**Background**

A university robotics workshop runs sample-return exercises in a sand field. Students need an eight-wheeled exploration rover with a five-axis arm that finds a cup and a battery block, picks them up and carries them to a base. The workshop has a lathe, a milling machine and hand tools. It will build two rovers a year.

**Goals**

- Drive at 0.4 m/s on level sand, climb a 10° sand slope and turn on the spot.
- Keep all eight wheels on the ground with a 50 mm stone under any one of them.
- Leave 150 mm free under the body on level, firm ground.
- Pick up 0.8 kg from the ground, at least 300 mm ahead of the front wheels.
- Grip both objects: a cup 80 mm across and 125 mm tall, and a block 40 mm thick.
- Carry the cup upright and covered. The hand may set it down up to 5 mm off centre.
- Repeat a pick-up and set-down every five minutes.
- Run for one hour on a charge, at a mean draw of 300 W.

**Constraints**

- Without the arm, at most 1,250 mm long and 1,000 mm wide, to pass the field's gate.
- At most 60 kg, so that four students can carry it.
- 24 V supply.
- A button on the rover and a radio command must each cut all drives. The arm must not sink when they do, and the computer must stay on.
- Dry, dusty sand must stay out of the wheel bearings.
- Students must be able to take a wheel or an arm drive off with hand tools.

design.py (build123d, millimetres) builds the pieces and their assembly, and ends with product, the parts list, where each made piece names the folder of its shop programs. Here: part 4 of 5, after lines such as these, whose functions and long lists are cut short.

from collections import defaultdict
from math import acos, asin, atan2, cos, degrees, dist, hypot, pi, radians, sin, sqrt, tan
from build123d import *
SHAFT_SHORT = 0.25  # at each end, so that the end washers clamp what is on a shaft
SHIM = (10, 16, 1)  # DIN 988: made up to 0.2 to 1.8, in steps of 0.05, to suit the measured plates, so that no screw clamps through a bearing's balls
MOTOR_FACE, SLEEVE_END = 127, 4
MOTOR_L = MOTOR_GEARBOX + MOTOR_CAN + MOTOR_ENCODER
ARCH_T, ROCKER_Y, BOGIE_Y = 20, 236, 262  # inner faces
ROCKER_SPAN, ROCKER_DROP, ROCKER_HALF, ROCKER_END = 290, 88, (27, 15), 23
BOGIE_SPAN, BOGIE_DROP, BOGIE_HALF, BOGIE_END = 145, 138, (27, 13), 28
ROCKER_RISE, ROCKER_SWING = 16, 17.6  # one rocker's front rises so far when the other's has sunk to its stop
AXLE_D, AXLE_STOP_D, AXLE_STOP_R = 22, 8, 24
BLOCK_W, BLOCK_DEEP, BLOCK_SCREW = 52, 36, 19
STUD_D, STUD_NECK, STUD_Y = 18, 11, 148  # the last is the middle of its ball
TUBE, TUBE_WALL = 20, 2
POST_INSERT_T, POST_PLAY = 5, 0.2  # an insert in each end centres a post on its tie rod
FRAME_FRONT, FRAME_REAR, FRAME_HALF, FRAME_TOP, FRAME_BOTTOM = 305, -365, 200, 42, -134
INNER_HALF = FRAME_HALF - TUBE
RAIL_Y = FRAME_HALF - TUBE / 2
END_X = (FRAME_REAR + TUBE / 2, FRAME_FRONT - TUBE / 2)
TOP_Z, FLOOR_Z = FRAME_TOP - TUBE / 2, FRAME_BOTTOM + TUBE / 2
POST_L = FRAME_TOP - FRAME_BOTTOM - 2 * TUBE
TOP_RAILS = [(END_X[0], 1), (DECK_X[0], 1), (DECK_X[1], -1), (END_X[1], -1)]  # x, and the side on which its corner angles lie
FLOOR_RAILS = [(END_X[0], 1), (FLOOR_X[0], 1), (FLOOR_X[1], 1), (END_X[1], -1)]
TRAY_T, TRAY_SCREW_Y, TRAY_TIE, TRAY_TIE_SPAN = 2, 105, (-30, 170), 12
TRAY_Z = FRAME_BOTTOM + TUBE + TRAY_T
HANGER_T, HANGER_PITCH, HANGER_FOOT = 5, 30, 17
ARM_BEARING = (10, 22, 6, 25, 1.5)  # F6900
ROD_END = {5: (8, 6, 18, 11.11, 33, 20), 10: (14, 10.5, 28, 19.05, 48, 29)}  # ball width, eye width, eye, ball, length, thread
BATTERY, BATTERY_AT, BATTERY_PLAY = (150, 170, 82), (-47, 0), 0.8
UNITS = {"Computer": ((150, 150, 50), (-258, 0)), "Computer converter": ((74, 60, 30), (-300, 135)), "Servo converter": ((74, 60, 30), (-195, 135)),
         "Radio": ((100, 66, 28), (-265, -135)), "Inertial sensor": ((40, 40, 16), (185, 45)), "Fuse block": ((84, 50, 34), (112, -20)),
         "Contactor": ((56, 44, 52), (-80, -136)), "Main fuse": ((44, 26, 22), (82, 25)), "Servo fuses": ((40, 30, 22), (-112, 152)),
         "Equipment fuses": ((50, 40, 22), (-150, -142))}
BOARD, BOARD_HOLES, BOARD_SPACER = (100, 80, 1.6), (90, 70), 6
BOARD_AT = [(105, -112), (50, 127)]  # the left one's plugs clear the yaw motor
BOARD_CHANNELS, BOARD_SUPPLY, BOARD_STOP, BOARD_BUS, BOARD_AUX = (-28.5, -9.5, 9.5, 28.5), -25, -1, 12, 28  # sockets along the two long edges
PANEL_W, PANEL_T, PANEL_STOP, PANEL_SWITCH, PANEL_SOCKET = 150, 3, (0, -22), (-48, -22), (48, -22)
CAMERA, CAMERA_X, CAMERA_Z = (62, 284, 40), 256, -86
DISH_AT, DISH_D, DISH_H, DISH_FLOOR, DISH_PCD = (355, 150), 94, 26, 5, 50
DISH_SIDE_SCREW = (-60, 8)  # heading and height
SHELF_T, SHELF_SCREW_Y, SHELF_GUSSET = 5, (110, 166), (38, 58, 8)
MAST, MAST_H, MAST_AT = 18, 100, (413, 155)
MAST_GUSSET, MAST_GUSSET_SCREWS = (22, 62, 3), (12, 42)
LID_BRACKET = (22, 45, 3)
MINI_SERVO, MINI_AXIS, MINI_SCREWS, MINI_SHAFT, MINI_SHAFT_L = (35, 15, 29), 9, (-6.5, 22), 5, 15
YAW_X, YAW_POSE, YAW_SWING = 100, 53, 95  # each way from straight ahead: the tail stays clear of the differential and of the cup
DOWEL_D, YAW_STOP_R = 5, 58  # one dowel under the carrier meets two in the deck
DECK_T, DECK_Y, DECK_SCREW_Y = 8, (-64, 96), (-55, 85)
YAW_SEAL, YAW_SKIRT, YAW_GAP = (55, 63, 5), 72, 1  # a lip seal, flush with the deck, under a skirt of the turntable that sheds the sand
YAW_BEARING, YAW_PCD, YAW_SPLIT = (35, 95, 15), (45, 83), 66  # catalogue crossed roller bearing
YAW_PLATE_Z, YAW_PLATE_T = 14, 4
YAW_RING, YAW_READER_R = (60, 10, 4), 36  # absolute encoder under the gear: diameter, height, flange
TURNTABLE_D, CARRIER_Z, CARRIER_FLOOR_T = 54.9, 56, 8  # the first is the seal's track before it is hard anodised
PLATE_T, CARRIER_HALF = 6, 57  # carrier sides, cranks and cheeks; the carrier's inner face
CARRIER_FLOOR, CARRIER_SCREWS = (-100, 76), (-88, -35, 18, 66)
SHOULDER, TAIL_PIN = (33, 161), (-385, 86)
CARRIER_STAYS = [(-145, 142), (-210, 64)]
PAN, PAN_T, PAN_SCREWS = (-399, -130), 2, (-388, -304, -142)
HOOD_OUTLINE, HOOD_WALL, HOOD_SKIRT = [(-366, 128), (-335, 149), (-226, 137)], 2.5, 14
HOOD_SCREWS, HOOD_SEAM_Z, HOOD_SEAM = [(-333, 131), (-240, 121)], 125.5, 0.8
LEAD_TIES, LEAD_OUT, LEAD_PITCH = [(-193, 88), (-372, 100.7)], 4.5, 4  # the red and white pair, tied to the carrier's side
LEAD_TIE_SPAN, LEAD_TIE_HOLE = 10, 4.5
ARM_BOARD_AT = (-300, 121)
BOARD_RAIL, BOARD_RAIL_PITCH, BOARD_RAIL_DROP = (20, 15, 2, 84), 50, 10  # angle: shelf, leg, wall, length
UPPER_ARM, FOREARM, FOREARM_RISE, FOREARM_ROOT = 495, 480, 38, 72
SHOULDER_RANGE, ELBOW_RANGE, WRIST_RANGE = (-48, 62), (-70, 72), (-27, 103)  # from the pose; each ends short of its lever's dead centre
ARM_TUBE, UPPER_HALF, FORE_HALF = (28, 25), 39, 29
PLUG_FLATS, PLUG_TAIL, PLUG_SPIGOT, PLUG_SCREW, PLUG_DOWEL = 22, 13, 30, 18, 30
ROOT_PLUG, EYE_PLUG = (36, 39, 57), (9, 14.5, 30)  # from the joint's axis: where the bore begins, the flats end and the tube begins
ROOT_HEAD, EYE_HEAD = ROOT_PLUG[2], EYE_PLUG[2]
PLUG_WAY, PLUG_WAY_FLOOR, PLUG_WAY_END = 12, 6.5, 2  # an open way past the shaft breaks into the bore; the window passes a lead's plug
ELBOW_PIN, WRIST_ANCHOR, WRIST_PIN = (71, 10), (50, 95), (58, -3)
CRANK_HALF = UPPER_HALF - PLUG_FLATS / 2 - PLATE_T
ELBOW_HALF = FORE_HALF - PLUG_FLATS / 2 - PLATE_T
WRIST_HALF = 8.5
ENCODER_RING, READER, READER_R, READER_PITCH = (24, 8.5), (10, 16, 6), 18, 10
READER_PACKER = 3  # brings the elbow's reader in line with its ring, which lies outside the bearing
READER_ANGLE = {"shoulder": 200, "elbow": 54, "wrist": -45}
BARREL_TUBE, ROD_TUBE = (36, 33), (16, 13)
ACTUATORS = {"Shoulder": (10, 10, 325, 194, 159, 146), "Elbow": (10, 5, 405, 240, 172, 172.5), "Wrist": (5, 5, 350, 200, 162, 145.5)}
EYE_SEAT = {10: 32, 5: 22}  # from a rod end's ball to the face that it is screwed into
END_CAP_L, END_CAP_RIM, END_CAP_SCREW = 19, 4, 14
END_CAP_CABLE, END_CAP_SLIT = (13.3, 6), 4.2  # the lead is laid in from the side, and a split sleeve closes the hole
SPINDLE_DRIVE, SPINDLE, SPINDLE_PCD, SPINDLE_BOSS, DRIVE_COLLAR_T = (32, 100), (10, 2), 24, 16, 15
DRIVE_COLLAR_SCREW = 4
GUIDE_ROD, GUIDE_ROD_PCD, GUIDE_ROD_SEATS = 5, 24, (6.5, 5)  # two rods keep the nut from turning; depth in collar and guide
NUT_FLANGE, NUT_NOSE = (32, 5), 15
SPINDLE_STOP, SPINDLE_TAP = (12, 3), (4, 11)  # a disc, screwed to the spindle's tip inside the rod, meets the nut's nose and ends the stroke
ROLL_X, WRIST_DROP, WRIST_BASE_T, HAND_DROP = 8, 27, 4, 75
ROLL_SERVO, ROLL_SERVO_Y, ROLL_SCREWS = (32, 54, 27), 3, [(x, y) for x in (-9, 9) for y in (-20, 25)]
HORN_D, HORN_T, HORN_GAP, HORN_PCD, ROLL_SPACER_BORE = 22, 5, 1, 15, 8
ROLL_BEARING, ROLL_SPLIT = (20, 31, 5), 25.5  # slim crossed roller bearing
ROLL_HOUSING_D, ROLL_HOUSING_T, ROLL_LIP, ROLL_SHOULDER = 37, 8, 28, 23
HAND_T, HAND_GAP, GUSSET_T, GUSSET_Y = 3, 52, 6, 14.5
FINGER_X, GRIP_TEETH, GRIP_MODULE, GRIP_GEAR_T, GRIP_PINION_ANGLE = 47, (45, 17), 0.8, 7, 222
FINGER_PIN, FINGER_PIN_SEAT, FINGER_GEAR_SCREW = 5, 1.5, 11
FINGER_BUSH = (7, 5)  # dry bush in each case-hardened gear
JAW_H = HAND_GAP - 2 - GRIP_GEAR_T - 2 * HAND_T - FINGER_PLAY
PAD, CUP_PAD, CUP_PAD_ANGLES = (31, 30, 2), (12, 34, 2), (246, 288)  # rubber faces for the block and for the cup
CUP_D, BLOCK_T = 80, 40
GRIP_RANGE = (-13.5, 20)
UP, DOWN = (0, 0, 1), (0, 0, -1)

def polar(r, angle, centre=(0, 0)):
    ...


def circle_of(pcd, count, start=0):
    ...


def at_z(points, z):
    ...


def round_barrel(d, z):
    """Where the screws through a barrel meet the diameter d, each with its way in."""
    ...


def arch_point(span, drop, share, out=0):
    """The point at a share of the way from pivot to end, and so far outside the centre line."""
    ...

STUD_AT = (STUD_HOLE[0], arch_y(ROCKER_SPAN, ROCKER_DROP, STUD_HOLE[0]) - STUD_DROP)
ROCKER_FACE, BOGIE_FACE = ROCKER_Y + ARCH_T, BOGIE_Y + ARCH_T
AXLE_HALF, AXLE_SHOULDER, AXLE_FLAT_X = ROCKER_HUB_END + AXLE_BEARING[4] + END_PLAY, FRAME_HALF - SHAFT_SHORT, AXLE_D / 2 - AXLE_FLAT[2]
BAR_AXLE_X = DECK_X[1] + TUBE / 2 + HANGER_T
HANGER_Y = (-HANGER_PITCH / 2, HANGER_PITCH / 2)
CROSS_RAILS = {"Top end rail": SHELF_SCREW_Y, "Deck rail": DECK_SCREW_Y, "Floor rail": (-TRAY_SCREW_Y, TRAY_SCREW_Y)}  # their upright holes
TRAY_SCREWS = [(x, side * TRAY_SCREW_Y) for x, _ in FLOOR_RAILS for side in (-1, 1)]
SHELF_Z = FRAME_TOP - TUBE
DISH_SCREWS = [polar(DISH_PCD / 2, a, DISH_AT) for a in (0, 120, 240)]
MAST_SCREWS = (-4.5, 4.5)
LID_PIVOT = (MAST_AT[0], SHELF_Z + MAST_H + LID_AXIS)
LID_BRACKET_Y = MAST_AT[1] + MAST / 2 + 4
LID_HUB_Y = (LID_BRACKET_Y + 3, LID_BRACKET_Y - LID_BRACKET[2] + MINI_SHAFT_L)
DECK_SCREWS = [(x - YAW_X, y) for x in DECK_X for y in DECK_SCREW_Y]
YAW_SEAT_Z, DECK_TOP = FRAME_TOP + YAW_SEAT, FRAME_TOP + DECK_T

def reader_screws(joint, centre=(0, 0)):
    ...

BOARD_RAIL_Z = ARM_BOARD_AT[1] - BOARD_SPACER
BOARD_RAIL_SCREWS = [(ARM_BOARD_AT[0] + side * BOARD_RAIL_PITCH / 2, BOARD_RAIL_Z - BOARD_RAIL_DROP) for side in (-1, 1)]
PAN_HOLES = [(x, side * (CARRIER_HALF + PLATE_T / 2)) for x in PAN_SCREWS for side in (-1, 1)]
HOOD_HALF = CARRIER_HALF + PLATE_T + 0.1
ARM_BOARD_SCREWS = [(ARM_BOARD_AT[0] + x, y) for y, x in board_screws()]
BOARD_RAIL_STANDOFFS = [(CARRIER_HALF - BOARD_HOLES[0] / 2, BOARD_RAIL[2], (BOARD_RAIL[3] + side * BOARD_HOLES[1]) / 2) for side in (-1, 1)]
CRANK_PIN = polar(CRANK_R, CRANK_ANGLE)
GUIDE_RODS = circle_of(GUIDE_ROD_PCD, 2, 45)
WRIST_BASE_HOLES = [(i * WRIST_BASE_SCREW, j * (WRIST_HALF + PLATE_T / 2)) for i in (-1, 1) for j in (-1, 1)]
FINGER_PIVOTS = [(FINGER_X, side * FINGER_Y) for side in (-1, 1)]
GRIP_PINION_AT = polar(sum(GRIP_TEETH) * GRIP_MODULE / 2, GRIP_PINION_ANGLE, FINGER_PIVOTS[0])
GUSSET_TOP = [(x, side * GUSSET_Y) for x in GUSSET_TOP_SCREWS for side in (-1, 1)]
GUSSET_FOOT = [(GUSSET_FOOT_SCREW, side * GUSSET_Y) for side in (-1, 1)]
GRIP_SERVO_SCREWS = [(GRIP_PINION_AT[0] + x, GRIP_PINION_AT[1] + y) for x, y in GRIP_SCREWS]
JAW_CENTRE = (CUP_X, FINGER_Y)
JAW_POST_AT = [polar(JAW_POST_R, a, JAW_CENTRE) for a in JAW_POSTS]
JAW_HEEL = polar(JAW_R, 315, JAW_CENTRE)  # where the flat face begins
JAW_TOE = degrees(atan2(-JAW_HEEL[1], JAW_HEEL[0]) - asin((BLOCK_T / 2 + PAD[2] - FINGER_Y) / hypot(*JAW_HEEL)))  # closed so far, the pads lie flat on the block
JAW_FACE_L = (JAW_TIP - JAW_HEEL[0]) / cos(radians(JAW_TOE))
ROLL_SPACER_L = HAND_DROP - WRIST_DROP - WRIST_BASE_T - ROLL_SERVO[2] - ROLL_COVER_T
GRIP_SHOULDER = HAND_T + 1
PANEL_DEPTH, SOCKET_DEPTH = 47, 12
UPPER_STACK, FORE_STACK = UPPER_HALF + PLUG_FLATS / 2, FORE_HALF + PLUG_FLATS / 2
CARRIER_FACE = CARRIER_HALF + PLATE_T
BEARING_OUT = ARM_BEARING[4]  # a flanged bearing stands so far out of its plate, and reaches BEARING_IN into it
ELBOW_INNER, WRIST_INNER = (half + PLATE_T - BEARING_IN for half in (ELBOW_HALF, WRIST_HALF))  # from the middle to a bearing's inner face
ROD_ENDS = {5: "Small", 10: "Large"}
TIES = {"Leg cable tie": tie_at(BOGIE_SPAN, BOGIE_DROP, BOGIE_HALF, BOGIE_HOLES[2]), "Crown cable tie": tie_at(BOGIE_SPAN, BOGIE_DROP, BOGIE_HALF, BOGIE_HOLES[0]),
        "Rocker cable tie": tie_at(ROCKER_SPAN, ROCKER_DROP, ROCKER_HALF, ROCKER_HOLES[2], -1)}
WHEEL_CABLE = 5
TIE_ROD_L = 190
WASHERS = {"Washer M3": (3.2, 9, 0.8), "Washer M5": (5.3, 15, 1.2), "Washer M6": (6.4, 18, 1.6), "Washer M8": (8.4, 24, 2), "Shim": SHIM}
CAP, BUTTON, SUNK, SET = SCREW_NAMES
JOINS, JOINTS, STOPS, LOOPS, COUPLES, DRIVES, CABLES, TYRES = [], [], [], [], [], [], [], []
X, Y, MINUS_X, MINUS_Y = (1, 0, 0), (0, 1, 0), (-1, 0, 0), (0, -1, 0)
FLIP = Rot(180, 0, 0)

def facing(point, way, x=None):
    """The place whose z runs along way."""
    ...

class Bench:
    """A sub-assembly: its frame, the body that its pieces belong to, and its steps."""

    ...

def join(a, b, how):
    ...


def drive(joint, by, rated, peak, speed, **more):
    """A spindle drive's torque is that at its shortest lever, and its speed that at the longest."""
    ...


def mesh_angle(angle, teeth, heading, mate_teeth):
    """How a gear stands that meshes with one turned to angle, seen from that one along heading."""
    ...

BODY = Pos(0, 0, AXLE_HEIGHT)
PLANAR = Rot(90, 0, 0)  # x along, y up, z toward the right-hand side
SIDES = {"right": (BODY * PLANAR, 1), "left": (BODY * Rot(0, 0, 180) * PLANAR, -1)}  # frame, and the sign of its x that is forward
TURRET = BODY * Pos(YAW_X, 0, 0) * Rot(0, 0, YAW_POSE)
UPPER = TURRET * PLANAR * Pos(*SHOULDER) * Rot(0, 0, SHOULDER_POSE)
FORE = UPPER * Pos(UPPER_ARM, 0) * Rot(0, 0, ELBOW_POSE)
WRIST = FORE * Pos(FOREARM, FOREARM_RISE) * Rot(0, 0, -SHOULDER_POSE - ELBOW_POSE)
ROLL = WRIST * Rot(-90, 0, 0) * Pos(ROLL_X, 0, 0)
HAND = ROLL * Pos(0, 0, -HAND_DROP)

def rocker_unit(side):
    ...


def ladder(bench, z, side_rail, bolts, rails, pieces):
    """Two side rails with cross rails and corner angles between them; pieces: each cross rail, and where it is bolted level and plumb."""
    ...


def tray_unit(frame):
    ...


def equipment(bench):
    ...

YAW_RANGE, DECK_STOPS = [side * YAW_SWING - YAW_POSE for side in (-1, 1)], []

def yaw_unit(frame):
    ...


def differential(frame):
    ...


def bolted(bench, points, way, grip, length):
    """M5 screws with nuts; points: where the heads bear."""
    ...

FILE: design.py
def cup_holder(frame):
    holder = frame.sub("cup holder")
    holder.put("Cup shelf", Pos(0, 0, SHELF_Z - SHELF_T))
    holder.put("Cup dish", Pos(*DISH_AT, SHELF_Z), UP, 10)
    holder.screws(BUTTON, 4, 10, at_z(DISH_SCREWS, SHELF_Z - SHELF_T), DOWN)
    heading, z = DISH_SIDE_SCREW
    holder.screws(BUTTON, 3, 5, [(*polar(DISH_D / 2, heading, DISH_AT), SHELF_Z + z)], (*polar(1, heading), 0))
    post = holder.sub("post", Pos(*MAST_AT, SHELF_Z))
    post.put("Cup post")
    post.put("Post gusset", facing((0, MAST / 2 + MAST_GUSSET[2], 0), MINUS_Y, X), Y, 10)
    post.screws(BUTTON, 3, 8, [(0, MAST / 2 + MAST_GUSSET[2], z + 8) for z in MAST_GUSSET_SCREWS], Y)
    face = LID_BRACKET_Y - MAST_AT[1]
    post.put("Lid bracket", facing((MAST / 2, face, MAST_H), MINUS_X, MINUS_Y), UP, 10)
    post.screws(SUNK, 3, 10, [(x, 0, MAST_H + LID_BRACKET[2]) for x in MAST_SCREWS], UP)
    axis = LID_PIVOT[1] - SHELF_Z
    output = facing((0, face - LID_BRACKET[2], axis), Y, DOWN)
    servo = post.step([post.add("Mini servo", output), post.add("Mini servo shaft", output, "cup lid")], MINUS_Y, 20)
    post.screws(BUTTON, 2.5, 8, [(0, face, axis - x) for x in MINI_SCREWS], Y)
    lid = post.sub("lid", Pos(0, -MAST_AT[1], axis), "cup lid")
    join(lid.put("Cup lid", Pos(0, LID_HUB_Y[0])), lid.put("Lid horn", facing((0, LID_HUB_Y[1], 0), MINUS_Y, X), MINUS_Y, 15), "glue")
    post.fit(lid, Y, 15)
    post.screws(BUTTON, 2.5, 8, [(0, LID_HUB_Y[1] + 3 - MAST_AT[1], axis)], Y, "cup lid")
    post.joint("cup lid", "frame", "cup lid", (0, face, axis), Y, range=[0, 95])
    drive("cup lid", servo, 0.9, 2.7, 120)
    holder.fit(post, UP, 10)
    holder.screws(BUTTON, 4, 12, [(MAST_AT[0] + x, MAST_AT[1], SHELF_Z - SHELF_T) for x in MAST_SCREWS], DOWN)
    return holder


def chassis():
    frame = Bench("rover", BODY, "frame")
    ladder(frame, FLOOR_Z, "Bottom side rail", (), FLOOR_RAILS, [("Floor rail", level, CROSS_RAILS["Floor rail"]) for level in (HANGER_Y, (), (), ())])
    frame.fit(tray_unit(frame), UP, 20)
    bolted(frame, at_z(TRAY_SCREWS, TRAY_Z), UP, TRAY_T + TUBE, 30)
    equipment(frame)

    top = frame.sub("top")
    ladder(top, TOP_Z, "Top side rail", (-BLOCK_SCREW, BLOCK_SCREW), TOP_RAILS,
           [("Top end rail", HANGER_Y, ()), ("Deck rail", (), DECK_SCREW_Y), ("Deck rail", HANGER_Y, DECK_SCREW_Y), ("Top end rail", HANGER_Y, SHELF_SCREW_Y)])
    stops = {}
    for side, (place, forward) in SIDES.items():
        block = Bench(f"{side} axle block", place, "frame")
        plate = block.put("Axle block", facing((0, 0, RAIL_Y - forward * TUBE / 2), (0, 0, forward), (forward, 0, 0)))
        stops[side] = block.put("Rocker stop pin", Pos(0, -AXLE_STOP_R, INNER_HALF), UP, 25)
        join(plate, stops[side], "press")
        top.fit(block, DOWN, 10)
        top.screws(BUTTON, 5, 30, [(x, -forward * RAIL_Y, FRAME_TOP) for x in (-BLOCK_SCREW, BLOCK_SCREW)], UP)
    top.put("Rocker axle", PLANAR, Y, 460)
    top.screws(SET, 6, 12, [(AXLE_FLAT_X + 12, side * RAIL_Y, 0) for side in (-1, 1)], X)
    top.fit(differential(frame), DOWN, 120)
    bolted(top, [(BAR_AXLE_X, y, TOP_Z) for y in HANGER_Y], X, HANGER_T + TUBE, 35)
    top.put("Hanger", facing((FRAME_FRONT, 0, 0), X, Y), X, 10)
    bolted(top, [(FRAME_FRONT + HANGER_T, y, TOP_Z) for y in HANGER_Y], X, HANGER_T + TUBE, 35)
    top.several("Washer M5", [(FRAME_FRONT + HANGER_T, 0, 0)], X, 5)
    top.screws(CAP, 5, 10, [(FRAME_FRONT + HANGER_T + WASHERS["Washer M5"][2], 0, 0)], X)
    top.fit(yaw_unit(frame), UP, 160)
    bolted(top, [(YAW_X + x, y, DECK_TOP) for x, y in DECK_SCREWS], UP, DECK_T + TUBE, 40)
    top.fit(cup_holder(frame), X, 30)
    bolted(top, [(END_X[1], SHELF_SCREW_Y[0], FRAME_TOP)], UP, TUBE + SHELF_T, 35)

    corners = [(x, side * RAIL_Y) for x in END_X for side in (-1, 1)]
    frame.several("Tie rod", at_z(corners, (FRAME_TOP + FRAME_BOTTOM - TIE_ROD_L) / 2), UP, 40)
    frame.several("Lock nut M5", at_z(corners, FRAME_BOTTOM), DOWN, 10)
    for k, corner in enumerate(corners, 1):
        post = frame.sub(f"post {k}", Pos(*corner, FRAME_BOTTOM + TUBE))
        tube = post.put("Frame post")
        for z, way in ((0, DOWN), (POST_L - POST_INSERT_T, UP)):
            join(tube, post.put("Post insert", Pos(0, 0, z), way, 10), "glue")
        frame.fit(post, UP, TIE_ROD_L)
    frame.fit(top, UP, TIE_ROD_L)
    frame.several("Lock nut M5", at_z(corners, FRAME_TOP), UP, 10)
    frame.put("Shelf gusset", facing((END_X[1] - SHELF_GUSSET[2] / 2, INNER_HALF, SHELF_Z - SHELF_T), X, Y), DOWN, 10)
    frame.screws(BUTTON, 5, 35, [(END_X[1], SHELF_SCREW_Y[1], FRAME_TOP)], UP)

    panel = frame.sub("panel", facing((FRAME_REAR, 0, 0), MINUS_X, MINUS_Y))
    panel.put("Rear panel")
    for piece, at in (("Stop button", PANEL_STOP), ("Main switch", PANEL_SWITCH)):
        panel.put(piece, Pos(*at, PANEL_T), UP, PANEL_DEPTH + 3)
        panel.several("Panel nut", [(*at, 0)], DOWN, PANEL_DEPTH)
    panel.put("Charge socket", Pos(*PANEL_SOCKET), DOWN, 15)
    panel.several("Socket nut", [(*PANEL_SOCKET, PANEL_T)], UP, 12)
    frame.fit(panel, MINUS_X, 50)
    for z, out in ((TOP_Z, 60), (FLOOR_Z, -60)):
        frame.screws(BUTTON, 5, 30, [(FRAME_REAR - PANEL_T, y, z) for y in HANGER_Y], MINUS_X)
        frame.step([frame.add("Lock nut M5", facing((FRAME_REAR + TUBE, y, z), X)) for y in HANGER_Y], path=[[12, 0, 0], [0, 0, out]])

    for side, (place, forward) in SIDES.items():
        rocker, hub = rocker_unit(side)
        out, back = (0, -forward, 0), (0, forward, 0)
        other = next(f"{name} rocker" for name in SIDES if name != side)
        STOPS.extend({"joint": joint, "at": at, "between": [hub, stops[side]]} for joint, at in ((rocker.body, -ROCKER_SWING), (other, ROCKER_RISE)))
        frame.several("Axle spacer", [(0, -forward * FRAME_HALF, 0)], out, 60)
        frame.fit(rocker, out, 110)
        frame.several("Washer M8", [(0, -forward * AXLE_HALF, 0)], out, 8)
        frame.screws(BUTTON, 8, 16, [(0, -forward * (AXLE_HALF + WASHERS["Washer M8"][2]), 0)], out)
        frame.screws(CAP, 5, 20, [(STUD_AT[0], -forward * (STUD_Y - ROD_END[5][0] / 2), STUD_AT[1])], back, rocker.body)
    return frame


ACTUATOR_FRAMES, SPINDLES = {}, {}


def actuator(name, on, rear, moves, front, axis):
    """A barrel pinned to the body on, and a rod pinned to the body moves. Drive, guide rods, rod and guide slide into the barrel as one cartridge."""
    key, (m, front_m, end, rod_l, face, spindle) = name.lower(), ACTUATORS[name]
    rear, front, axis = Vector(rear), Vector(front), Vector(axis)
    length, along = (front - rear).length, (front - rear).normalized()
    barrel = Bench(f"{key} actuator", facing(rear, along, axis.cross(along)), f"{key} barrel")
    ACTUATOR_FRAMES[key] = barrel.frame

    unit = barrel.sub("cartridge", Pos(0, 0, face))
    collar = unit.put("Drive collar")
    for guide_rod in unit.several(f"{name} guide rod", at_z(GUIDE_RODS, DRIVE_COLLAR_T - GUIDE_ROD_SEATS[0]), UP, 10):
        join(collar, guide_rod, "press")
    motor = unit.step([unit.add(f"{name} drive"), unit.add(f"{name} spindle", body=f"{key} screw")], DOWN, spindle + 5)
    unit.screws(SUNK, 3, 20, at_z(circle_of(SPINDLE_PCD, 4), DRIVE_COLLAR_T), UP)
    nut = unit.put(f"{name} spindle nut", Pos(0, 0, length - rod_l - face), UP, end, f"{key} rod")
    unit.put("Spindle stop", Pos(0, 0, spindle), UP, end - face - spindle, f"{key} screw")
    unit.screws(CAP, SPINDLE_TAP[0], 12, [(0, 0, spindle + SPINDLE_STOP[1])], UP, f"{key} screw")
    rod = barrel.sub("rod", Pos(0, 0, length - rod_l), f"{key} rod")
    rod_tube = rod.put(f"{name} rod", Pos(0, 0, NUT_FLANGE[1]))
    join(nut, rod_tube, "glue")
    join(rod_tube, rod.put(f"{ROD_ENDS[front_m]} rod plug", facing((0, 0, rod_l - EYE_SEAT[front_m]), DOWN), UP, 20), "glue")
    guide = barrel.sub("guide", facing((0, 0, end), DOWN, Y))
    head = guide.put("Rod guide")
    join(head, guide.put("Guide bush", way=DOWN, travel=18), "press")

    unit.fit(rod, UP, end)
    unit.fit(guide, UP, 200)
    unit.screws(BUTTON, 3, 20, at_z(GUIDE_RODS, end - face), UP, dark=True)
    closure = barrel.sub("cap", Pos(0, 0, EYE_SEAT[m]))
    join(closure.put(f"{ROD_ENDS[m]} end cap"), closure.put("Cable sleeve", Pos(END_CAP_CABLE[0], 0, -1), DOWN, 18), "press")

    barrel.put(f"{name} barrel", Pos(0, 0, EYE_SEAT[m] + END_CAP_RIM))
    for group, way, travel, z in ((unit, UP, end, face + DRIVE_COLLAR_SCREW), (closure, DOWN, END_CAP_L, EYE_SEAT[m] + END_CAP_SCREW)):
        barrel.fit(group, way, travel)
        for at, along in round_barrel(BARREL_TUBE[0], z):
            barrel.screws(BUTTON, 4, 8, [at], tuple(-Vector(along)), dark=True)
    for label, place, lock_m, nut_z, way, body, pin_body in (("rear", FLIP, m, EYE_SEAT[m], DOWN, barrel.body, on),
                                                            ("front", Pos(0, 0, length), front_m, length - EYE_SEAT[front_m], UP, rod.body, moves)):
        eye, piece = barrel.sub(label, body=body), f"{ROD_ENDS[lock_m]} rod end"
        eye.step([eye.add(piece, place), eye.add(f"{piece} ball", place * PLANAR, pin_body)])
        eye.step([eye.add(f"Thin nut M{lock_m}", facing((0, 0, nut_z), way, X))], tuple(-Vector(way)), 25)
        barrel.fit(eye, way, 20)

    barrel.joint(barrel.body, on, barrel.body, axis=Y)
    barrel.joint(rod.body, barrel.body, rod.body, (0, 0, end), kind="slide")
    barrel.joint(f"{key} screw", barrel.body, f"{key} screw", (0, 0, face))
    LOOPS.append({"between": [rod.body, moves], "at": barrel.point((0, 0, length)), "axis": barrel.way(Y)})
    COUPLES.append({"follows": f"{key} screw", "drive": rod.body, "ratio": -360 / SPINDLE[1], "between": [motor[1], nut], "unit": True})
    SPINDLES[key] = motor
    return barrel


def arm_link(name, frame, body, piece, root, eye, half, ways, y=0):
    """One carbon tube along x. Its plugs are bonded while they sit on the two parallel pins of a jig; ways: the sides that their cable ways face."""
    link = Bench(name, frame * Pos(0, y, half), body)
    tube = link.put(piece, facing((root + ROOT_HEAD, 0, 0), X))
    join(tube, link.put("Root plug", facing((root, 0, 0), X, (0, 0, -ways[0])), MINUS_X, 35), "glue")
    join(tube, link.put("Eye plug", facing((eye, 0, 0), MINUS_X, (0, 0, ways[1])), X, 35), "glue")
    return link


def dowel(bench, plate, at, side, half):
    """It stands out of a crank or cheek, and passes the joint's torque to the root plug."""
    join(plate, bench.several("Crank dowel", [(*at, side * half)], (0, 0, side), 10)[0], "press")


def cheek(bench, piece, side, half, bearing_at, inner, label):
    """A plate at one side, with its bearing pressed in from outside."""
    plate = bench.sub(f"{label} {side}")
    name = plate.put(piece, Pos(0, 0, half if side > 0 else -half - PLATE_T))
    join(name, plate.bearing("Arm bearing", facing((*bearing_at, side * (half + PLATE_T)), (0, 0, side)), (0, 0, side), 8, bench.body, inner)[0], "press")
    return plate, name


def reader(plate, joint, centre, face, way, packer=0):
    """The encoder's reader on the face of a plate, or on a packer there, screwed from the other face."""
    place = facing((*polar(READER_R, READER_ANGLE[joint], centre), face), way, (*polar(1, READER_ANGLE[joint]), 0))
    if packer:
        plate.put("Reader packer", place, way, 8)
    plate.put("Encoder reader", place * Pos(0, 0, packer), way, 8)
    plate.screws(BUTTON, 2.5, 12 if packer else 10, at_z(reader_screws(joint, centre), face - way[2] * PLATE_T), (0, 0, -way[2]))


def joint_rings(bench, half, travel, body=None):
    """On a joint's shaft, outward from half: the encoder's ring on the left, a shim and a spacer on the right."""
    for piece, side, z in (("Encoder ring", -1, half), ("Shim", 1, half), ("Joint spacer", 1, half + SHIM[2])):
        bench.several(piece, [(0, 0, side * z)], (0, 0, side), travel, body)


def plug_screw(bench, at, side, face):
    """Through a root plug into the crank or cheek behind it."""
    bench.several("Washer M5", [(*at, side * face)], (0, 0, side), 5)
    bench.screws(BUTTON, 5, 30, [(*at, side * (face + WASHERS["Washer M5"][2]))], (0, 0, side), dark=True)


def ball_pin(bench, spacer, at, half, length, across):
    """Two spacers and an M5 screw hold a rod end's ball between two plates."""
    for side in (-1, 1):
        bench.put(spacer, facing((*at, side * ROD_END[5][0] / 2), (0, 0, side)), across, 25)
    bench.screws(CAP, 5, length, [(*at, half + PLATE_T)], UP)
    bench.several("Lock nut M5", [(*at, -half - PLATE_T)], DOWN, 20)

def hand_unit():
    hand = Bench("hand", HAND, "hand")
    low = -HAND_T - HAND_GAP
    hand.put("Hand top", Pos(0, 0, -HAND_T))
    for side in (-1, 1):
        hand.put("Hand gusset", facing((0, side * GUSSET_Y + GUSSET_T / 2, -HAND_T), MINUS_Y, X), DOWN, 10)
    hand.screws(BUTTON, 3, 8, at_z(GUSSET_TOP, 0), UP)
    angle = mesh_angle(90, GRIP_TEETH[0], GRIP_PINION_ANGLE, GRIP_TEETH[1])
    output = facing((*GRIP_PINION_AT, 0), DOWN, X)
    servo = hand.step([hand.add("Grip servo", output), hand.add("Grip servo shaft", output * Rot(0, 0, -angle), "grip pinion")], UP, 20)
    hand.screws(SUNK, 2.5, 8, at_z(GRIP_SERVO_SCREWS, -HAND_T), DOWN)
    gear_top = -GRIP_SHOULDER
    pinion = hand.put("Grip pinion", output * Pos(0, 0, GRIP_SHOULDER) * Rot(0, 0, -angle), DOWN, 15, "grip pinion")
    hand.several("Washer M3", [(*GRIP_PINION_AT, gear_top - GRIP_GEAR_T)], DOWN, 5, "grip pinion")
    hand.screws(BUTTON, 3, 8, [(*GRIP_PINION_AT, gear_top - GRIP_GEAR_T - WASHERS["Washer M3"][2])], DOWN, "grip pinion")
    hand.several("Finger pin", at_z(FINGER_PIVOTS, FINGER_PIN_SEAT - HAND_T), DOWN, 10)
    hand.screws(BUTTON, 3, 8, at_z(FINGER_PIVOTS, 0), UP)
    hand.several("Nylon washer", at_z(FINGER_PIVOTS, -HAND_T), DOWN, 55)
    gears, under = [], gear_top - GRIP_GEAR_T - HAND_T
    for side, pivot, name in zip((1, -1), FINGER_PIVOTS, ("right finger", "left finger")):
        finger = hand.sub(name, Pos(*pivot), name)
        middle = Pos(0, 0, under - JAW_H / 2) * (Location() if side > 0 else FLIP)
        plate_at = lambda z: Pos(0, 0, z + HAND_T / 2) * (Location() if side > 0 else FLIP) * Pos(0, 0, -HAND_T / 2)
        posts = [(x, side * y) for x, y in JAW_POST_AT]
        gears.append(finger.put("Finger gear", Pos(0, 0, gear_top - GRIP_GEAR_T) * Rot(0, 0, 90)))
        join(gears[-1], finger.put("Finger bush", Pos(0, 0, gear_top - FINGER_BUSH[1]), UP, 8), "press")
        finger.put("Finger plate", plate_at(under), DOWN, 10)
        finger.screws(SUNK, 3, 16, at_z(circle_of(2 * FINGER_GEAR_SCREW, 2), gear_top), UP)
        finger.several("Lock nut M3", at_z(circle_of(2 * FINGER_GEAR_SCREW, 2), under), DOWN, 8)
        finger.several("Jaw post", at_z(posts, under), DOWN, 10)
        finger.screws(BUTTON, 3, 8, at_z(posts, under + HAND_T), UP)
        jaw = finger.put("Jaw", middle, DOWN, 45)
        face = middle * Pos(*JAW_HEEL) * Rot(0, 0, -JAW_TOE)
        join(jaw, finger.put("Jaw pad", face * facing((JAW_FACE_L - PAD[0] / 2, 0, 0), Y, X), (0, side, 0), 8), "glue")
        for a in CUP_PAD_ANGLES:
            pad = finger.add("Cup pad", middle * facing((*polar(CUP_D / 2, a, JAW_CENTRE), 0), (*polar(1, a), 0), (*polar(1, a + 90), 0)))
            join(jaw, finger.step([pad], (*polar(-1, side * a), 0), 5)[0], "glue")
        finger.put("Finger plate", plate_at(under - JAW_H - HAND_T), DOWN, 10)
        finger.screws(BUTTON, 3, 8, at_z(posts, under - JAW_H - HAND_T), DOWN)
        hand.fit(finger, DOWN, 55)
    hand.several("Nylon washer", at_z(FINGER_PIVOTS, low + 1), DOWN, 5)
    hand.put("Hand bottom", Pos(0, 0, low - HAND_T), DOWN, 10)
    hand.screws(CAP, 3, 8, at_z(GUSSET_FOOT + FINGER_PIVOTS, low - HAND_T), DOWN)
    hand.joint("grip", "hand", "right finger", (*FINGER_PIVOTS[0], gear_top), DOWN, range=list(GRIP_RANGE))
    hand.joint("left finger", "hand", "left finger", (*FINGER_PIVOTS[1], gear_top), DOWN)
    hand.joint("grip pinion", "hand", "grip pinion", (*GRIP_PINION_AT, gear_top), DOWN)
    COUPLES.append({"follows": "left finger", "drive": "grip", "ratio": -1, "between": gears[::-1]})
    COUPLES.append({"follows": "grip pinion", "drive": "grip", "ratio": -GRIP_TEETH[0] / GRIP_TEETH[1], "between": [pinion, gears[0]]})
    drive("grip", servo, 4.7, 14, 60)  # both fingers together: rated, 21 N a side on the block
    return hand


def wrist_unit():
    """Built on its shaft, from the middle outward."""
    wrist = Bench("wrist", WRIST, "wrist")
    roll = Bench("roll", ROLL, "wrist")
    roll.steps, base = wrist.steps, -WRIST_DROP - WRIST_BASE_T
    wrist.put("Forearm shaft", Pos(0, 0, SHAFT_SHORT - FORE_STACK), body="forearm")
    wrist.put("Encoder ring", Pos(0, 0, -WRIST_INNER), DOWN, 45, "forearm")
    wrist.put("Wrist spacer", Pos(0, 0, ENCODER_RING[1] - WRIST_INNER), UP, 45, "forearm")
    wrist.put("Shim", Pos(0, 0, WRIST_INNER - SHIM[2]), UP, 35, "forearm")
    for side in (-1, 1):
        plate, _ = cheek(wrist, "Wrist cheek", side, WRIST_HALF, (0, 0), "forearm", "cheek")
        if side < 0:
            reader(plate, "wrist", (0, 0), -WRIST_HALF, UP)
        wrist.fit(plate, (0, 0, side), 40)
        wrist.several("Eye spacer", [(0, 0, side * (WRIST_INNER + ARM_BEARING[2]))], (0, 0, side), 30, "forearm")
    roll.put("Wrist base", Pos(0, 0, base), DOWN, 10)
    roll.screws(SUNK, 3, 10, at_z(WRIST_BASE_HOLES, base), DOWN)
    horn = -HAND_DROP + ROLL_SPACER_L
    servo = roll.step([roll.add("Roll servo", Pos(0, 0, base)), roll.add("Roll servo horn", Pos(0, 0, horn), "hand")], DOWN, 10)
    roll.put("Roll cover", Pos(0, 0, horn), DOWN, 10)
    housing = roll.sub("bearing", Pos(0, 0, horn))
    housing.put("Roll housing", Pos(0, 0, -ROLL_HOUSING_T))
    housing.bearing("Roll bearing", Pos(0, 0, -ROLL_BEARING[2]), UP, 10, "wrist", "hand")
    roll.fit(housing, DOWN, 10)
    roll.screws(SUNK, 3, 45, at_z(ROLL_SCREWS, horn - ROLL_HOUSING_T), DOWN, dark=True)
    roll.put("Roll spacer", Pos(0, 0, -HAND_DROP), DOWN, 12, "hand")
    roll.fit(hand_unit(), DOWN, 40)
    roll.screws(CAP, 2.5, 18, at_z(circle_of(HORN_PCD, 4, 45), -HAND_DROP - HAND_T), DOWN, "hand")
    roll.joint("wrist roll", "wrist", "hand", (0, 0, horn), range=[-90, 90])
    drive("wrist roll", servo, 1.5, 4.5, 60)
    return wrist


def forearm_unit():
    fore = Bench("forearm", FORE, "forearm")
    root, end = (FOREARM_ROOT, FOREARM_RISE), (FOREARM, FOREARM_RISE)
    wrist = Bench("wrist pins", WRIST, "wrist")
    wrist.steps = fore.steps
    for side in (-1, 1):  # stacked along the shafts, from the left tube to the right one
        link = arm_link(f"forearm tube {side}", FORE, "forearm", "Forearm tube", FOREARM_ROOT, FOREARM, side * FORE_HALF, (side, side), FOREARM_RISE)
        plate, name = cheek(fore, "Elbow cheek", side, ELBOW_HALF, (0, 0), "upper arm", "cheek")
        dowel(plate, name, (FOREARM_ROOT + PLUG_DOWEL, FOREARM_RISE), side, ELBOW_HALF)
        if side < 0:
            reader(plate, "elbow", (0, 0), -ELBOW_HALF - PLATE_T, DOWN, READER_PACKER)
            fore.fit(link)
            fore.put("Forearm shaft", Pos(*root, SHAFT_SHORT - FORE_STACK), UP, 30)
            fore.fit(plate, UP, 75)
            fore.put("Forearm spacer", Pos(*root, -ELBOW_HALF), UP, 60)
            fore.put("Elbow shaft", Pos(0, 0, SHAFT_SHORT - UPPER_STACK), UP, 45, "upper arm")
            fore.put("Elbow spacer", Pos(0, 0, -ELBOW_INNER), UP, 70, "upper arm")
            fore.put("Shim", Pos(0, 0, ELBOW_INNER - SHIM[2]), UP, 45, "upper arm")
            fore.fit(wrist_unit(), UP, 110)
        else:
            fore.fit(plate, UP, 45)
            fore.fit(link, UP, 30)
        plug_screw(fore, (FOREARM_ROOT + PLUG_SCREW, FOREARM_RISE), side, FORE_STACK)
    for at in (root, end):
        fore.shaft_ends(FORE_STACK, at)
    joint_rings(fore, ELBOW_INNER + ARM_BEARING[2], 35, "upper arm")
    fore.joint("wrist pitch", "forearm", "wrist", (*end, 0), range=list(WRIST_RANGE))
    fore.fit(actuator("Wrist", "forearm", fore.point((*WRIST_ANCHOR, 0)), "wrist", wrist.point((*WRIST_PIN, 0)), fore.way(DOWN)), Y, 40)
    ball_pin(fore, "Elbow ball spacer", WRIST_ANCHOR, ELBOW_HALF, 45, Y)
    ball_pin(wrist, "Wrist ball spacer", WRIST_PIN, WRIST_HALF, 40, X)
    drive("wrist pitch", SPINDLES["wrist"], 6, 8.5, 59)
    fore.fit(actuator("Elbow", "upper arm", UPPER.position, "forearm", fore.point((*ELBOW_PIN, 0)), fore.way(UP)), MINUS_Y, 40)
    ball_pin(fore, "Elbow ball spacer", ELBOW_PIN, ELBOW_HALF, 45, X)
    return fore


def upper_arm_unit():
    """Stacked along the shafts: the left tube, the shoulder's actuator, the forearm with the elbow's actuator, the right tube."""
    upper, tail = Bench("upper arm", UPPER, "upper arm"), Bench("tail", TURRET * PLANAR, "turret")
    tail.steps, ball = upper.steps, ROD_END[10][0] / 2
    for side in (-1, 1):
        link = arm_link(f"upper arm tube {side}", UPPER, "upper arm", "Upper arm tube", 0, UPPER_ARM, side * UPPER_HALF, (-1, 1))
        crank = upper.sub(f"crank {side}")
        dowel(crank, crank.put("Shoulder crank", Pos(0, 0, CRANK_HALF if side > 0 else -CRANK_HALF - PLATE_T)), (PLUG_DOWEL, 0), side, CRANK_HALF)
        link.fit(crank, (0, 0, -side), 15)
        plug_screw(link, (PLUG_SCREW, 0), side, PLUG_FLATS / 2)
        if side < 0:
            upper.fit(link)
            upper.put("Shoulder shaft", Pos(0, 0, SHAFT_SHORT - CARRIER_FACE - BEARING_OUT), UP, 50)
            upper.put("Crank shaft", Pos(*CRANK_PIN, SHAFT_SHORT - CRANK_HALF - PLATE_T), UP, 10)
            upper.several("Shoulder spacer", at_z([(0, 0), CRANK_PIN], -CRANK_HALF), UP, 90)
            tail.fit(actuator("Shoulder", "turret", tail.point((*TAIL_PIN, 0)), "upper arm", upper.point((*CRANK_PIN, 0)), upper.way(UP)), UP, 50)
            upper.fit(forearm_unit(), UP, 110)
        else:
            upper.several("Shoulder spacer", at_z([(0, 0), CRANK_PIN], ball), UP, 60)
            upper.fit(link, UP, 50)
    upper.shaft_ends(CRANK_HALF + PLATE_T, CRANK_PIN)
    upper.shaft_ends(UPPER_STACK, (UPPER_ARM, 0))
    tail.put("Tail shaft", Pos(*TAIL_PIN, SHAFT_SHORT - CARRIER_FACE), UP, 80)
    joint_rings(upper, UPPER_STACK, 20)
    for side in (-1, 1):
        tail.several("Tail spacer", [(*TAIL_PIN, side * ball)], (0, 0, side), 65)
    return upper


def board_rail(plate, side):
    """An angle with two standoffs, on the inner face of a carrier side."""
    inward = (0, 0, -side)
    rail = plate.sub("rail", facing((ARM_BOARD_AT[0] + side * BOARD_RAIL[3] / 2, BOARD_RAIL_Z, side * CARRIER_HALF), (-side, 0, 0), inward))
    angle = rail.put("Board rail")
    for standoff in rail.step([rail.add("Standoff", facing(at, MINUS_Y)) for at in BOARD_RAIL_STANDOFFS], Y, 10):
        join(angle, standoff, "press")
    plate.fit(rail, inward, 10)
    plate.screws(BUTTON, 3, 6, at_z(BOARD_RAIL_SCREWS, side * (CARRIER_HALF - BOARD_RAIL[2])), inward, dark=True)


def arm(rover):
    base = Bench("carrier", TURRET, "turret")
    side_view = Bench("carrier sides", TURRET * PLANAR, "turret")
    upper = Bench("shoulder", UPPER, "upper arm")
    base.steps = side_view.steps = upper.steps = rover.steps
    base.put("Turntable", Pos(0, 0, YAW_SEAT_Z), UP, 15)
    floor = base.sub("floor", Pos(0, 0, CARRIER_Z))
    plate, stop = floor.put("Carrier floor"), floor.put("Yaw stop pin", Pos(YAW_STOP_R, 0, DECK_TOP + YAW_GAP - CARRIER_Z), DOWN, 10)
    join(plate, stop, "press")
    STOPS.extend({"joint": "yaw", "at": at, "between": [stop, fixed]} for at, fixed in zip(YAW_RANGE, DECK_STOPS))
    base.fit(floor, UP, 10)
    base.screws(CAP, 4, 25, at_z(circle_of(YAW_PCD[0], 8), CARRIER_Z + CARRIER_FLOOR_T), UP)
    for side in (-1, 1):
        out = (0, 0, side)
        plate, name = cheek(side_view, "Carrier side", side, CARRIER_HALF, SHOULDER, "upper arm", "plate")
        board_rail(plate, side)
        if side < 0:
            reader(plate, "shoulder", SHOULDER, -CARRIER_HALF, UP)
        else:
            for x, z in LEAD_TIES:
                plate.cable_tie("Lead cable tie", name, facing((x, z - LEAD_TIE_SPAN / 2, CARRIER_HALF), Y, UP))
        side_view.fit(plate, out, 20)
        side_view.screws(BUTTON, 4, 16, [(x, CARRIER_Z + CARRIER_FLOOR_T / 2, side * CARRIER_FACE) for x in CARRIER_SCREWS], out, dark=True)
        if side < 0:
            side_view.several("Carrier stay", at_z(CARRIER_STAYS, -CARRIER_HALF), UP, 20)
            side_view.fit(upper_arm_unit(), UP, 12)
        side_view.screws(BUTTON, 5, 16, at_z(CARRIER_STAYS, side * CARRIER_FACE), out, dark=True)
    side_view.shaft_ends(CARRIER_FACE, TAIL_PIN)
    upper.shaft_ends(CARRIER_FACE + BEARING_OUT)
    upper.joint("shoulder", "turret", "upper arm", range=list(SHOULDER_RANGE))
    drive("shoulder", SPINDLES["shoulder"], 33, 46, 16)
    upper.joint("elbow", "upper arm", "forearm", (UPPER_ARM, 0, 0), range=list(ELBOW_RANGE))
    drive("elbow", SPINDLES["elbow"], 16, 22, 14)

    base.put("Carrier pan", Pos(0, 0, CARRIER_Z - PAN_T), MINUS_X, 280)
    base.screws(BUTTON, 3, 8, at_z(PAN_HOLES, CARRIER_Z - PAN_T), DOWN)
    base.put("Motor board", Pos(ARM_BOARD_AT[0], 0, ARM_BOARD_AT[1]) * Rot(0, 0, 90), UP, 20)
    base.screws(BUTTON, 3, 6, at_z(ARM_BOARD_SCREWS, ARM_BOARD_AT[1] + BOARD[2]), UP)
    base.put("Tail hood", way=UP, travel=40)
    for side in (-1, 1):
        for at, dark in zip(HOOD_SCREWS, (False, True)):
            side_view.screws(BUTTON, 3, 8, [(*at, side * (HOOD_HALF + HOOD_WALL))], (0, 0, side), dark=dark)


def depth_in_tree(joint):
    parent = next((j for j in JOINTS if j["moves"] == joint["on"]), None)
    return depth_in_tree(parent) + 1 if parent else 0


# ================================================================ cables
# Supply rails
#   24 V (29.4 V full), 40 A: battery, main fuse, main switch, contactor's inlet, live bus of the fuse block; back by the block's negative bus.
#   Live bus: computer converter (10 A fuse) and the stop circuit (2 A): stop button, radio's stop contact, then the contactor's coil and the boards' relay coils side by side.
#   Switched bus, behind the contactor, 36 A peak: three motor boards (15 A each) and the servo converter (5 A). Either stop cuts all drives; the computer stays on.
#   The relays then drop, part each motor from its bridge and short it, so that it brakes itself; a suppressor diode on each board takes what comes back until then.
#   12 V, 10 A: computer converter to the equipment fuses, and from there by a two-core lead each to computer (3.8 A, fuse 7.5 A), radio (0.7 A, 2 A) and depth camera (1 A, 2 A).
#   7.4 V, 10 A: servo converter to the servo fuses, 5 A for roll and grip (0.5 mm2 cores) and 2 A for the lid (0.25 mm2).
#   The charge socket lies on the pack's fused charge port, which is dead until a charger is plugged in.
#   Each load has both its leads in one cable; only the battery leads, the stop circuit and the red and white pair are single cores.
# Loads
#   Each bridge (6 A peak) has its own current limit and reports its current, by which the controller holds its motor to the rated heat.
#   8 wheel motors with encoders, 1 A, limit 2.7 A: the right and left boards, grey six-core cable.
#   Yaw motor (1 A, limit 1.6 A) and 3 spindle drives (2.5 A, limit 3.5 A) with encoders: the board in the tail, black six-core cable.
#   Absolute encoders, on 5 V serial lines: shoulder, elbow and wrist from the tail board, yaw from the right board.
#   Roll (2.3 A), grip (3.5 A) and lid (1.8 A) servos: 7.4 V and the computer's bus line, from the servo converter's hub.
#   Motor boards: RS-485 from the computer. Camera and inertial sensor: USB. Radio: Ethernet. The spindles lock themselves;
#   wheels and yaw have no holding brakes, and their shorted motors let them creep on a steep slope.
GREY, DARK, RED, WHITE, YELLOW, BLUE = "#8e8e96 rubber", "black rubber", "#c0281e rubber", "#e8e4e0 rubber", "#d8b828 rubber", "#3050c0 rubber"


def run(frame, body, *stations):
    """Stations on one body: (x, y, z), or (x, y, z, direction)."""
    bench = Bench("", frame, body)
    return [[body, bench.point(s[:3]), bench.way(s[3]) if len(s) > 3 else None] for s in stations]


def cable(d, finish, *runs):
    through = [station for stations in runs for station in stations]
    for k, station in enumerate(through):
        before, here, after = (Vector(through[min(max(i, 0), len(through) - 1)][1]) for i in (k - 1, k, k + 1))
        station[2] = station[2] or list(sum((v.normalized() for v in (here - before, after - here) if v.length), Vector()).normalized())
    CABLES.append({"d": d, "finish": finish, "through": through})


def inside(*stations):
    return run(BODY, "frame", *stations)


def port(name, y=0, out=True):
    """A unit's socket, on its forward face."""
    size, at = UNITS[name] if name in UNITS else (BATTERY, BATTERY_AT)
    return (at[0] + size[0] / 2, at[1] + y, TRAY_Z + size[2] / 2 - 2, X if out else MINUS_X)


def terminal(name, x, y, out=True):
    """A terminal on a unit's top."""
    size, at = UNITS[name]
    return (at[0] + x, at[1] + y, TRAY_Z + size[2], UP if out else DOWN)


def fused(way, along, out=True, holder="Fuse block"):
    """A terminal in that side of a fuse holder that faces way."""
    size, at = UNITS[holder]
    return (at[0] + (way[0] * size[0] / 2 or along), at[1] + (way[1] * size[1] / 2 or along), TRAY_Z + size[2] / 2, way if out else tuple(-Vector(way)))


def board_socket(k, x, edge, out=False):
    """A socket of the board on the tray: edge -1 faces the wheels, edge 1 the middle."""
    turn_round = 1 if BOARD_AT[k][1] < 0 else -1
    way = turn_round * edge * (1 if out else -1)
    return (BOARD_AT[k][0] + turn_round * x, BOARD_AT[k][1] + turn_round * edge * (BOARD[1] / 2 - 3), TRAY_Z + BOARD_SPACER + BOARD[2] + 3, (0, way, 0))


def under_tie(piece, side, z):
    """The station of a cable that lies on an arch's edge under a tie, on its way toward the arch's middle."""
    foot, heading, rise = TIES[piece]
    (x, y), (u, v) = polar(rise + WHEEL_CABLE / 2 + 0.2, heading, foot), polar(1, heading % 180 + 90)
    return (side * x, y, z, (side * u, v, 0))


def wheel_cables():
    """Tied to bogie, rocker and tray, with a loop between each two."""
    # They cross each rocker underneath, not over its back, where the arm's tail passes 5 above a rocker on its stop
    for k, (side, (frame, forward)) in enumerate(SIDES.items()):
        for end in (-1, 1):
            front = end == forward
            bogie, body = frame * Pos(end * ROCKER_SPAN, -ROCKER_DROP), f"{side} {'front' if front else 'rear'} bogie"
            for leg in (-1, 1):
                outer, middle = leg == end, BOGIE_Y + ARCH_T / 2
                lane = -leg * end * (WHEEL_CABLE + 0.2) / 2
                on_arch = lambda share, lift, z: (*arch_point(BOGIE_SPAN, BOGIE_DROP, leg * share, lift), z)
                hub = (leg * BOGIE_SPAN, -BOGIE_DROP)
                way = [(*hub, BOGIE_FACE + MOTOR_FACE - MOTOR_L - 4.5, DOWN), (*hub, BOGIE_Y, DOWN), on_arch(0.91, 0, BOGIE_Y - 20), on_arch(0.78, 14, BOGIE_Y - 14), on_arch(0.64, 26, middle - 6),
                       under_tie("Leg cable tie", leg, middle)]
                if outer:
                    way += [on_arch(0.33, 29.5, middle), under_tie("Crown cable tie", leg, middle), on_arch(0, 36, middle)]
                    loop = [(end * 216, -42, middle - 2), (end * 160, -68, BOGIE_Y - 8)]
                else:
                    way += [(*on_arch(0.32, 40, BOGIE_FACE + 4), Y)]
                    loop = [(end * 168, -24, BOGIE_FACE + 6), (end * 130, -44, ROCKER_FACE + 4)]
                below = run(frame, f"{side} rocker", *loop, under_tie("Rocker cable tie", end, ROCKER_Y + ARCH_T / 2 + lane), (end * 74, -39, ROCKER_Y + 8 + lane, (-end * 0.9, -0.4, -0.15)))
                socket_x, socket_y, socket_z, inward = board_socket(k, forward * BOARD_CHANNELS[2 * front + outer], -1)
                out, z = -forward, TRAY_Z + WHEEL_CABLE / 2 + 0.2 + (not front) * (WHEEL_CABLE + 0.2)
                y = out * (TRAY_TIE[1] - lane)
                slack = (0, out * (228 + lane), -110) if front else (-26, out * (230 + lane), -76, DOWN)
                lead_in = [(-56, out * (224 + lane), z + 4, MINUS_X), (-83 - lane, out * 197, z + 3, (0, -out, 0)), (-56, y, z + 1, X)]
                along_board = [(x - 22 + lane / 2, socket_y + out * (22 - lane), z + 1, X) for x in sorted({BOARD_AT[k][0] + BOARD_CHANNELS[0], socket_x})]
                cable(WHEEL_CABLE, GREY, run(bogie, body, *way), below, inside(slack, *lead_in, (TRAY_TIE[0], y, z, X), *along_board, (socket_x, socket_y, socket_z, inward)))


def side_way(side, lane, z, back=False):
    """Past the battery, clear of its strap's screws and of its way out."""
    return [(x, side * (118 + lane), z) for x in ((10, -110) if back else (-110, 10))]


def body_cables():
    panel = lambda at, depth, dz=0, out=False: (FRAME_REAR + depth, -at[0], at[1] + dz, X if out else MINUS_X)
    deep = PANEL_DEPTH - PANEL_T
    cable(6, RED, inside(port("Battery", 30), (56, 28, -66), terminal("Main fuse", -6, 0, False)))
    cable(6, RED, inside(terminal("Main fuse", 12, 0), (80, 32, -54), (52, 76, -46), *side_way(1, 8, -46, True), (-240, 70, -30), panel(PANEL_SWITCH, deep, -4)))
    cable(6, RED, inside(panel(PANEL_SWITCH, deep, 4, True), (-260, 26, -14), (-200, -80, -22), (-136, -136, -24), terminal("Contactor", -14, -8, False)))
    cable(6, RED, inside(terminal("Contactor", -14, 4), (-60, -128, -28), (16, -118, -30), (62, -62, -36), terminal("Fuse block", -32, -12, False)))
    cable(6, RED, inside(terminal("Contactor", 14, -4), (-36, -140, -36), (60, -116, -38), (130, -64, -42), terminal("Fuse block", 32, -12, False)))
    cable(6, DARK, inside(port("Battery", -20), fused(MINUS_X, 0, False)))
    cable(5, DARK, inside(port("Battery", -60), (56, -78, -66), (42, -112, -58), *side_way(-1, 0, -42, True), (-260, -62, -26), panel(PANEL_SOCKET, SOCKET_DEPTH)))
    cable(6, DARK, inside(fused(MINUS_Y, -32), board_socket(0, BOARD_SUPPLY, 1)))
    cable(6, DARK, inside(fused(MINUS_X, 16), (51, 16, -92), (53, 42, -94), (72, 66, -100), board_socket(1, BOARD_SUPPLY, 1)))
    cable(5, DARK, inside(fused(X, 16), (174, 10, -80), (162, 44, -58), (130, 98, -56), *side_way(1, 18, -58, True)[:1], (-60, 128, -72), port("Servo converter", -8, False)))
    cable(5, DARK, inside(fused(X, 6), (182, 4, -76), (170, 48, -50), (136, 106, -50), *side_way(1, 30, -52, True), (-214, 148, -64), (-241, 147, -82), port("Computer converter", 12, False)))
    cable(3, YELLOW, inside(fused(MINUS_Y, -8), (98, -62, -74), (44, -104, -52), *side_way(-1, -4, -50, True), (-230, -40, -32), panel(PANEL_STOP, deep, -4)))
    cable(3, YELLOW, inside(panel(PANEL_STOP, deep, 4, True), (-280, -10, -20), (-204, -96, -46), (-188, -124, -76), port("Radio", 7, False)))
    cable(3, YELLOW, inside(port("Radio", -7), (-188, -152, -88), (-160, -168, -68), (-110, -156, -48), (-44, -152, -52), (-32, -148, -76), port("Contactor", -10, False)))
    cable(3, YELLOW, inside(port("Contactor", 10), (0, -120, -80), (60, -84, -72), (96, -64, -84), fused(MINUS_Y, -16, False)))
    cable(3, YELLOW, inside(port("Contactor", -16), (4, -144, -76), (62, -98, -60), (104, -60, -62), (109, -55, -90), board_socket(0, BOARD_STOP, 1)))
    cable(3, YELLOW, inside(port("Contactor", -4), (6, -128, -70), (46, -92, -48), (54, -20, -46), (58, 44, -56), (53, 66, -90), board_socket(1, BOARD_STOP, 1)))
    cable(3, DARK, inside((YAW_X + READER[1] / 2, YAW_READER_R, YAW_PLATE_Z - READER[2] / 2, X), (142, 22, -6), (156, -30, -40), (142, -55, -84), board_socket(0, BOARD_AUX, 1)))
    cable(5, DARK, inside(port("Servo converter", 16), (UNITS["Servo fuses"][1][0] - UNITS["Servo fuses"][0][0] / 2, *port("Servo converter", 16)[1:])))
    twelve = lambda way, along, out=True: fused(way, along, out, "Equipment fuses")
    cable(5, DARK, inside(port("Computer converter", -12), (-243, 108, -99), (-222, 92, -101), (-192, 88, -105), (-171, 66, -107), (-169, 0, -108), (-169, -80, -107), twelve(Y, -19, False)))
    cable(5, DARK, inside(twelve(Y, -9), (-160, -82, -95), port("Computer", -57, False)))
    cable(4, DARK, inside(twelve(MINUS_X, -13), port("Radio", -20, False)))
    cable(4, DARK, inside(terminal("Equipment fuses", 16, 15), *side_way(-1, 6, -54)[:1], (-40, -130, -52), (10, -131, -47), (150, -100, -56), (CAMERA_X - CAMERA[0] / 2, -86, CAMERA_Z + CAMERA[2] / 2, X)))
    cable(5, BLUE, inside(port("Computer", -46), (-158, -68, -83), (-166, -100, -86), (-192, -114, -97), port("Radio", 20, False)))
    cable(4, BLUE, inside(port("Computer", -34), (-152, -46, -74), (-140, -100, -56), *side_way(-1, -2, -55), (90, -70, -62), (116, -54, -80), board_socket(0, BOARD_BUS, 1)))
    cable(4, BLUE, inside(port("Computer", 34), (-152, 46, -74), (-140, 100, -62), *side_way(1, -2, -62), (42, 88, -64), (40, 62, -78), (38, 68, -98), board_socket(1, BOARD_BUS, 1)))
    cable(3, BLUE, inside(port("Computer", 46), (-150, 58, -87), (-134, 86, -90), (-134, 106, -97), port("Servo converter", -18, False)))
    cable(4, DARK, inside(port("Computer", 11), (-152, 26, -66), (-142, 100, -52), *side_way(1, 2, -54), (150, 100, -66), (212, 74, -88), (222, 52, -100), port("Inertial sensor", 0, False)))
    cable(5, DARK, inside(port("Computer", -11), (-152, -26, -64), (-144, -100, -44), *side_way(-1, 6, -46), (150, -88, -56), (CAMERA_X - CAMERA[0] / 2, -70, CAMERA_Z + CAMERA[2] / 2, X)))
    servo = (MAST_AT[0] + MINI_SERVO[1] / 2, MAST_AT[1] - 8, LID_PIVOT[1], MINUS_X)
    cable(3, DARK, inside(port("Servo fuses", 4.5), (-50, 152, -82), (60, 140, -62), (196, 106, -58), (220, 104, -40), (300, 110, -26), (420, 140, -20), (455, 150, 30), (444, 148, 120), servo))


def through_tube(root, eye, y, w, ways):
    """Along the cable way of each plug, and through its window into the tube."""
    lane = PLUG_WAY_FLOOR + 2.5
    ends = [[(axis + sign * x, y + way * off, w, X) for x, off in ((-PLUG_TAIL, lane), (solid, lane), (head, lane / 2))]
            for axis, sign, way, (solid, _, head) in zip((root, eye), (1, -1), ways, (ROOT_PLUG, EYE_PLUG))]
    return ends[0] + ends[1][::-1]
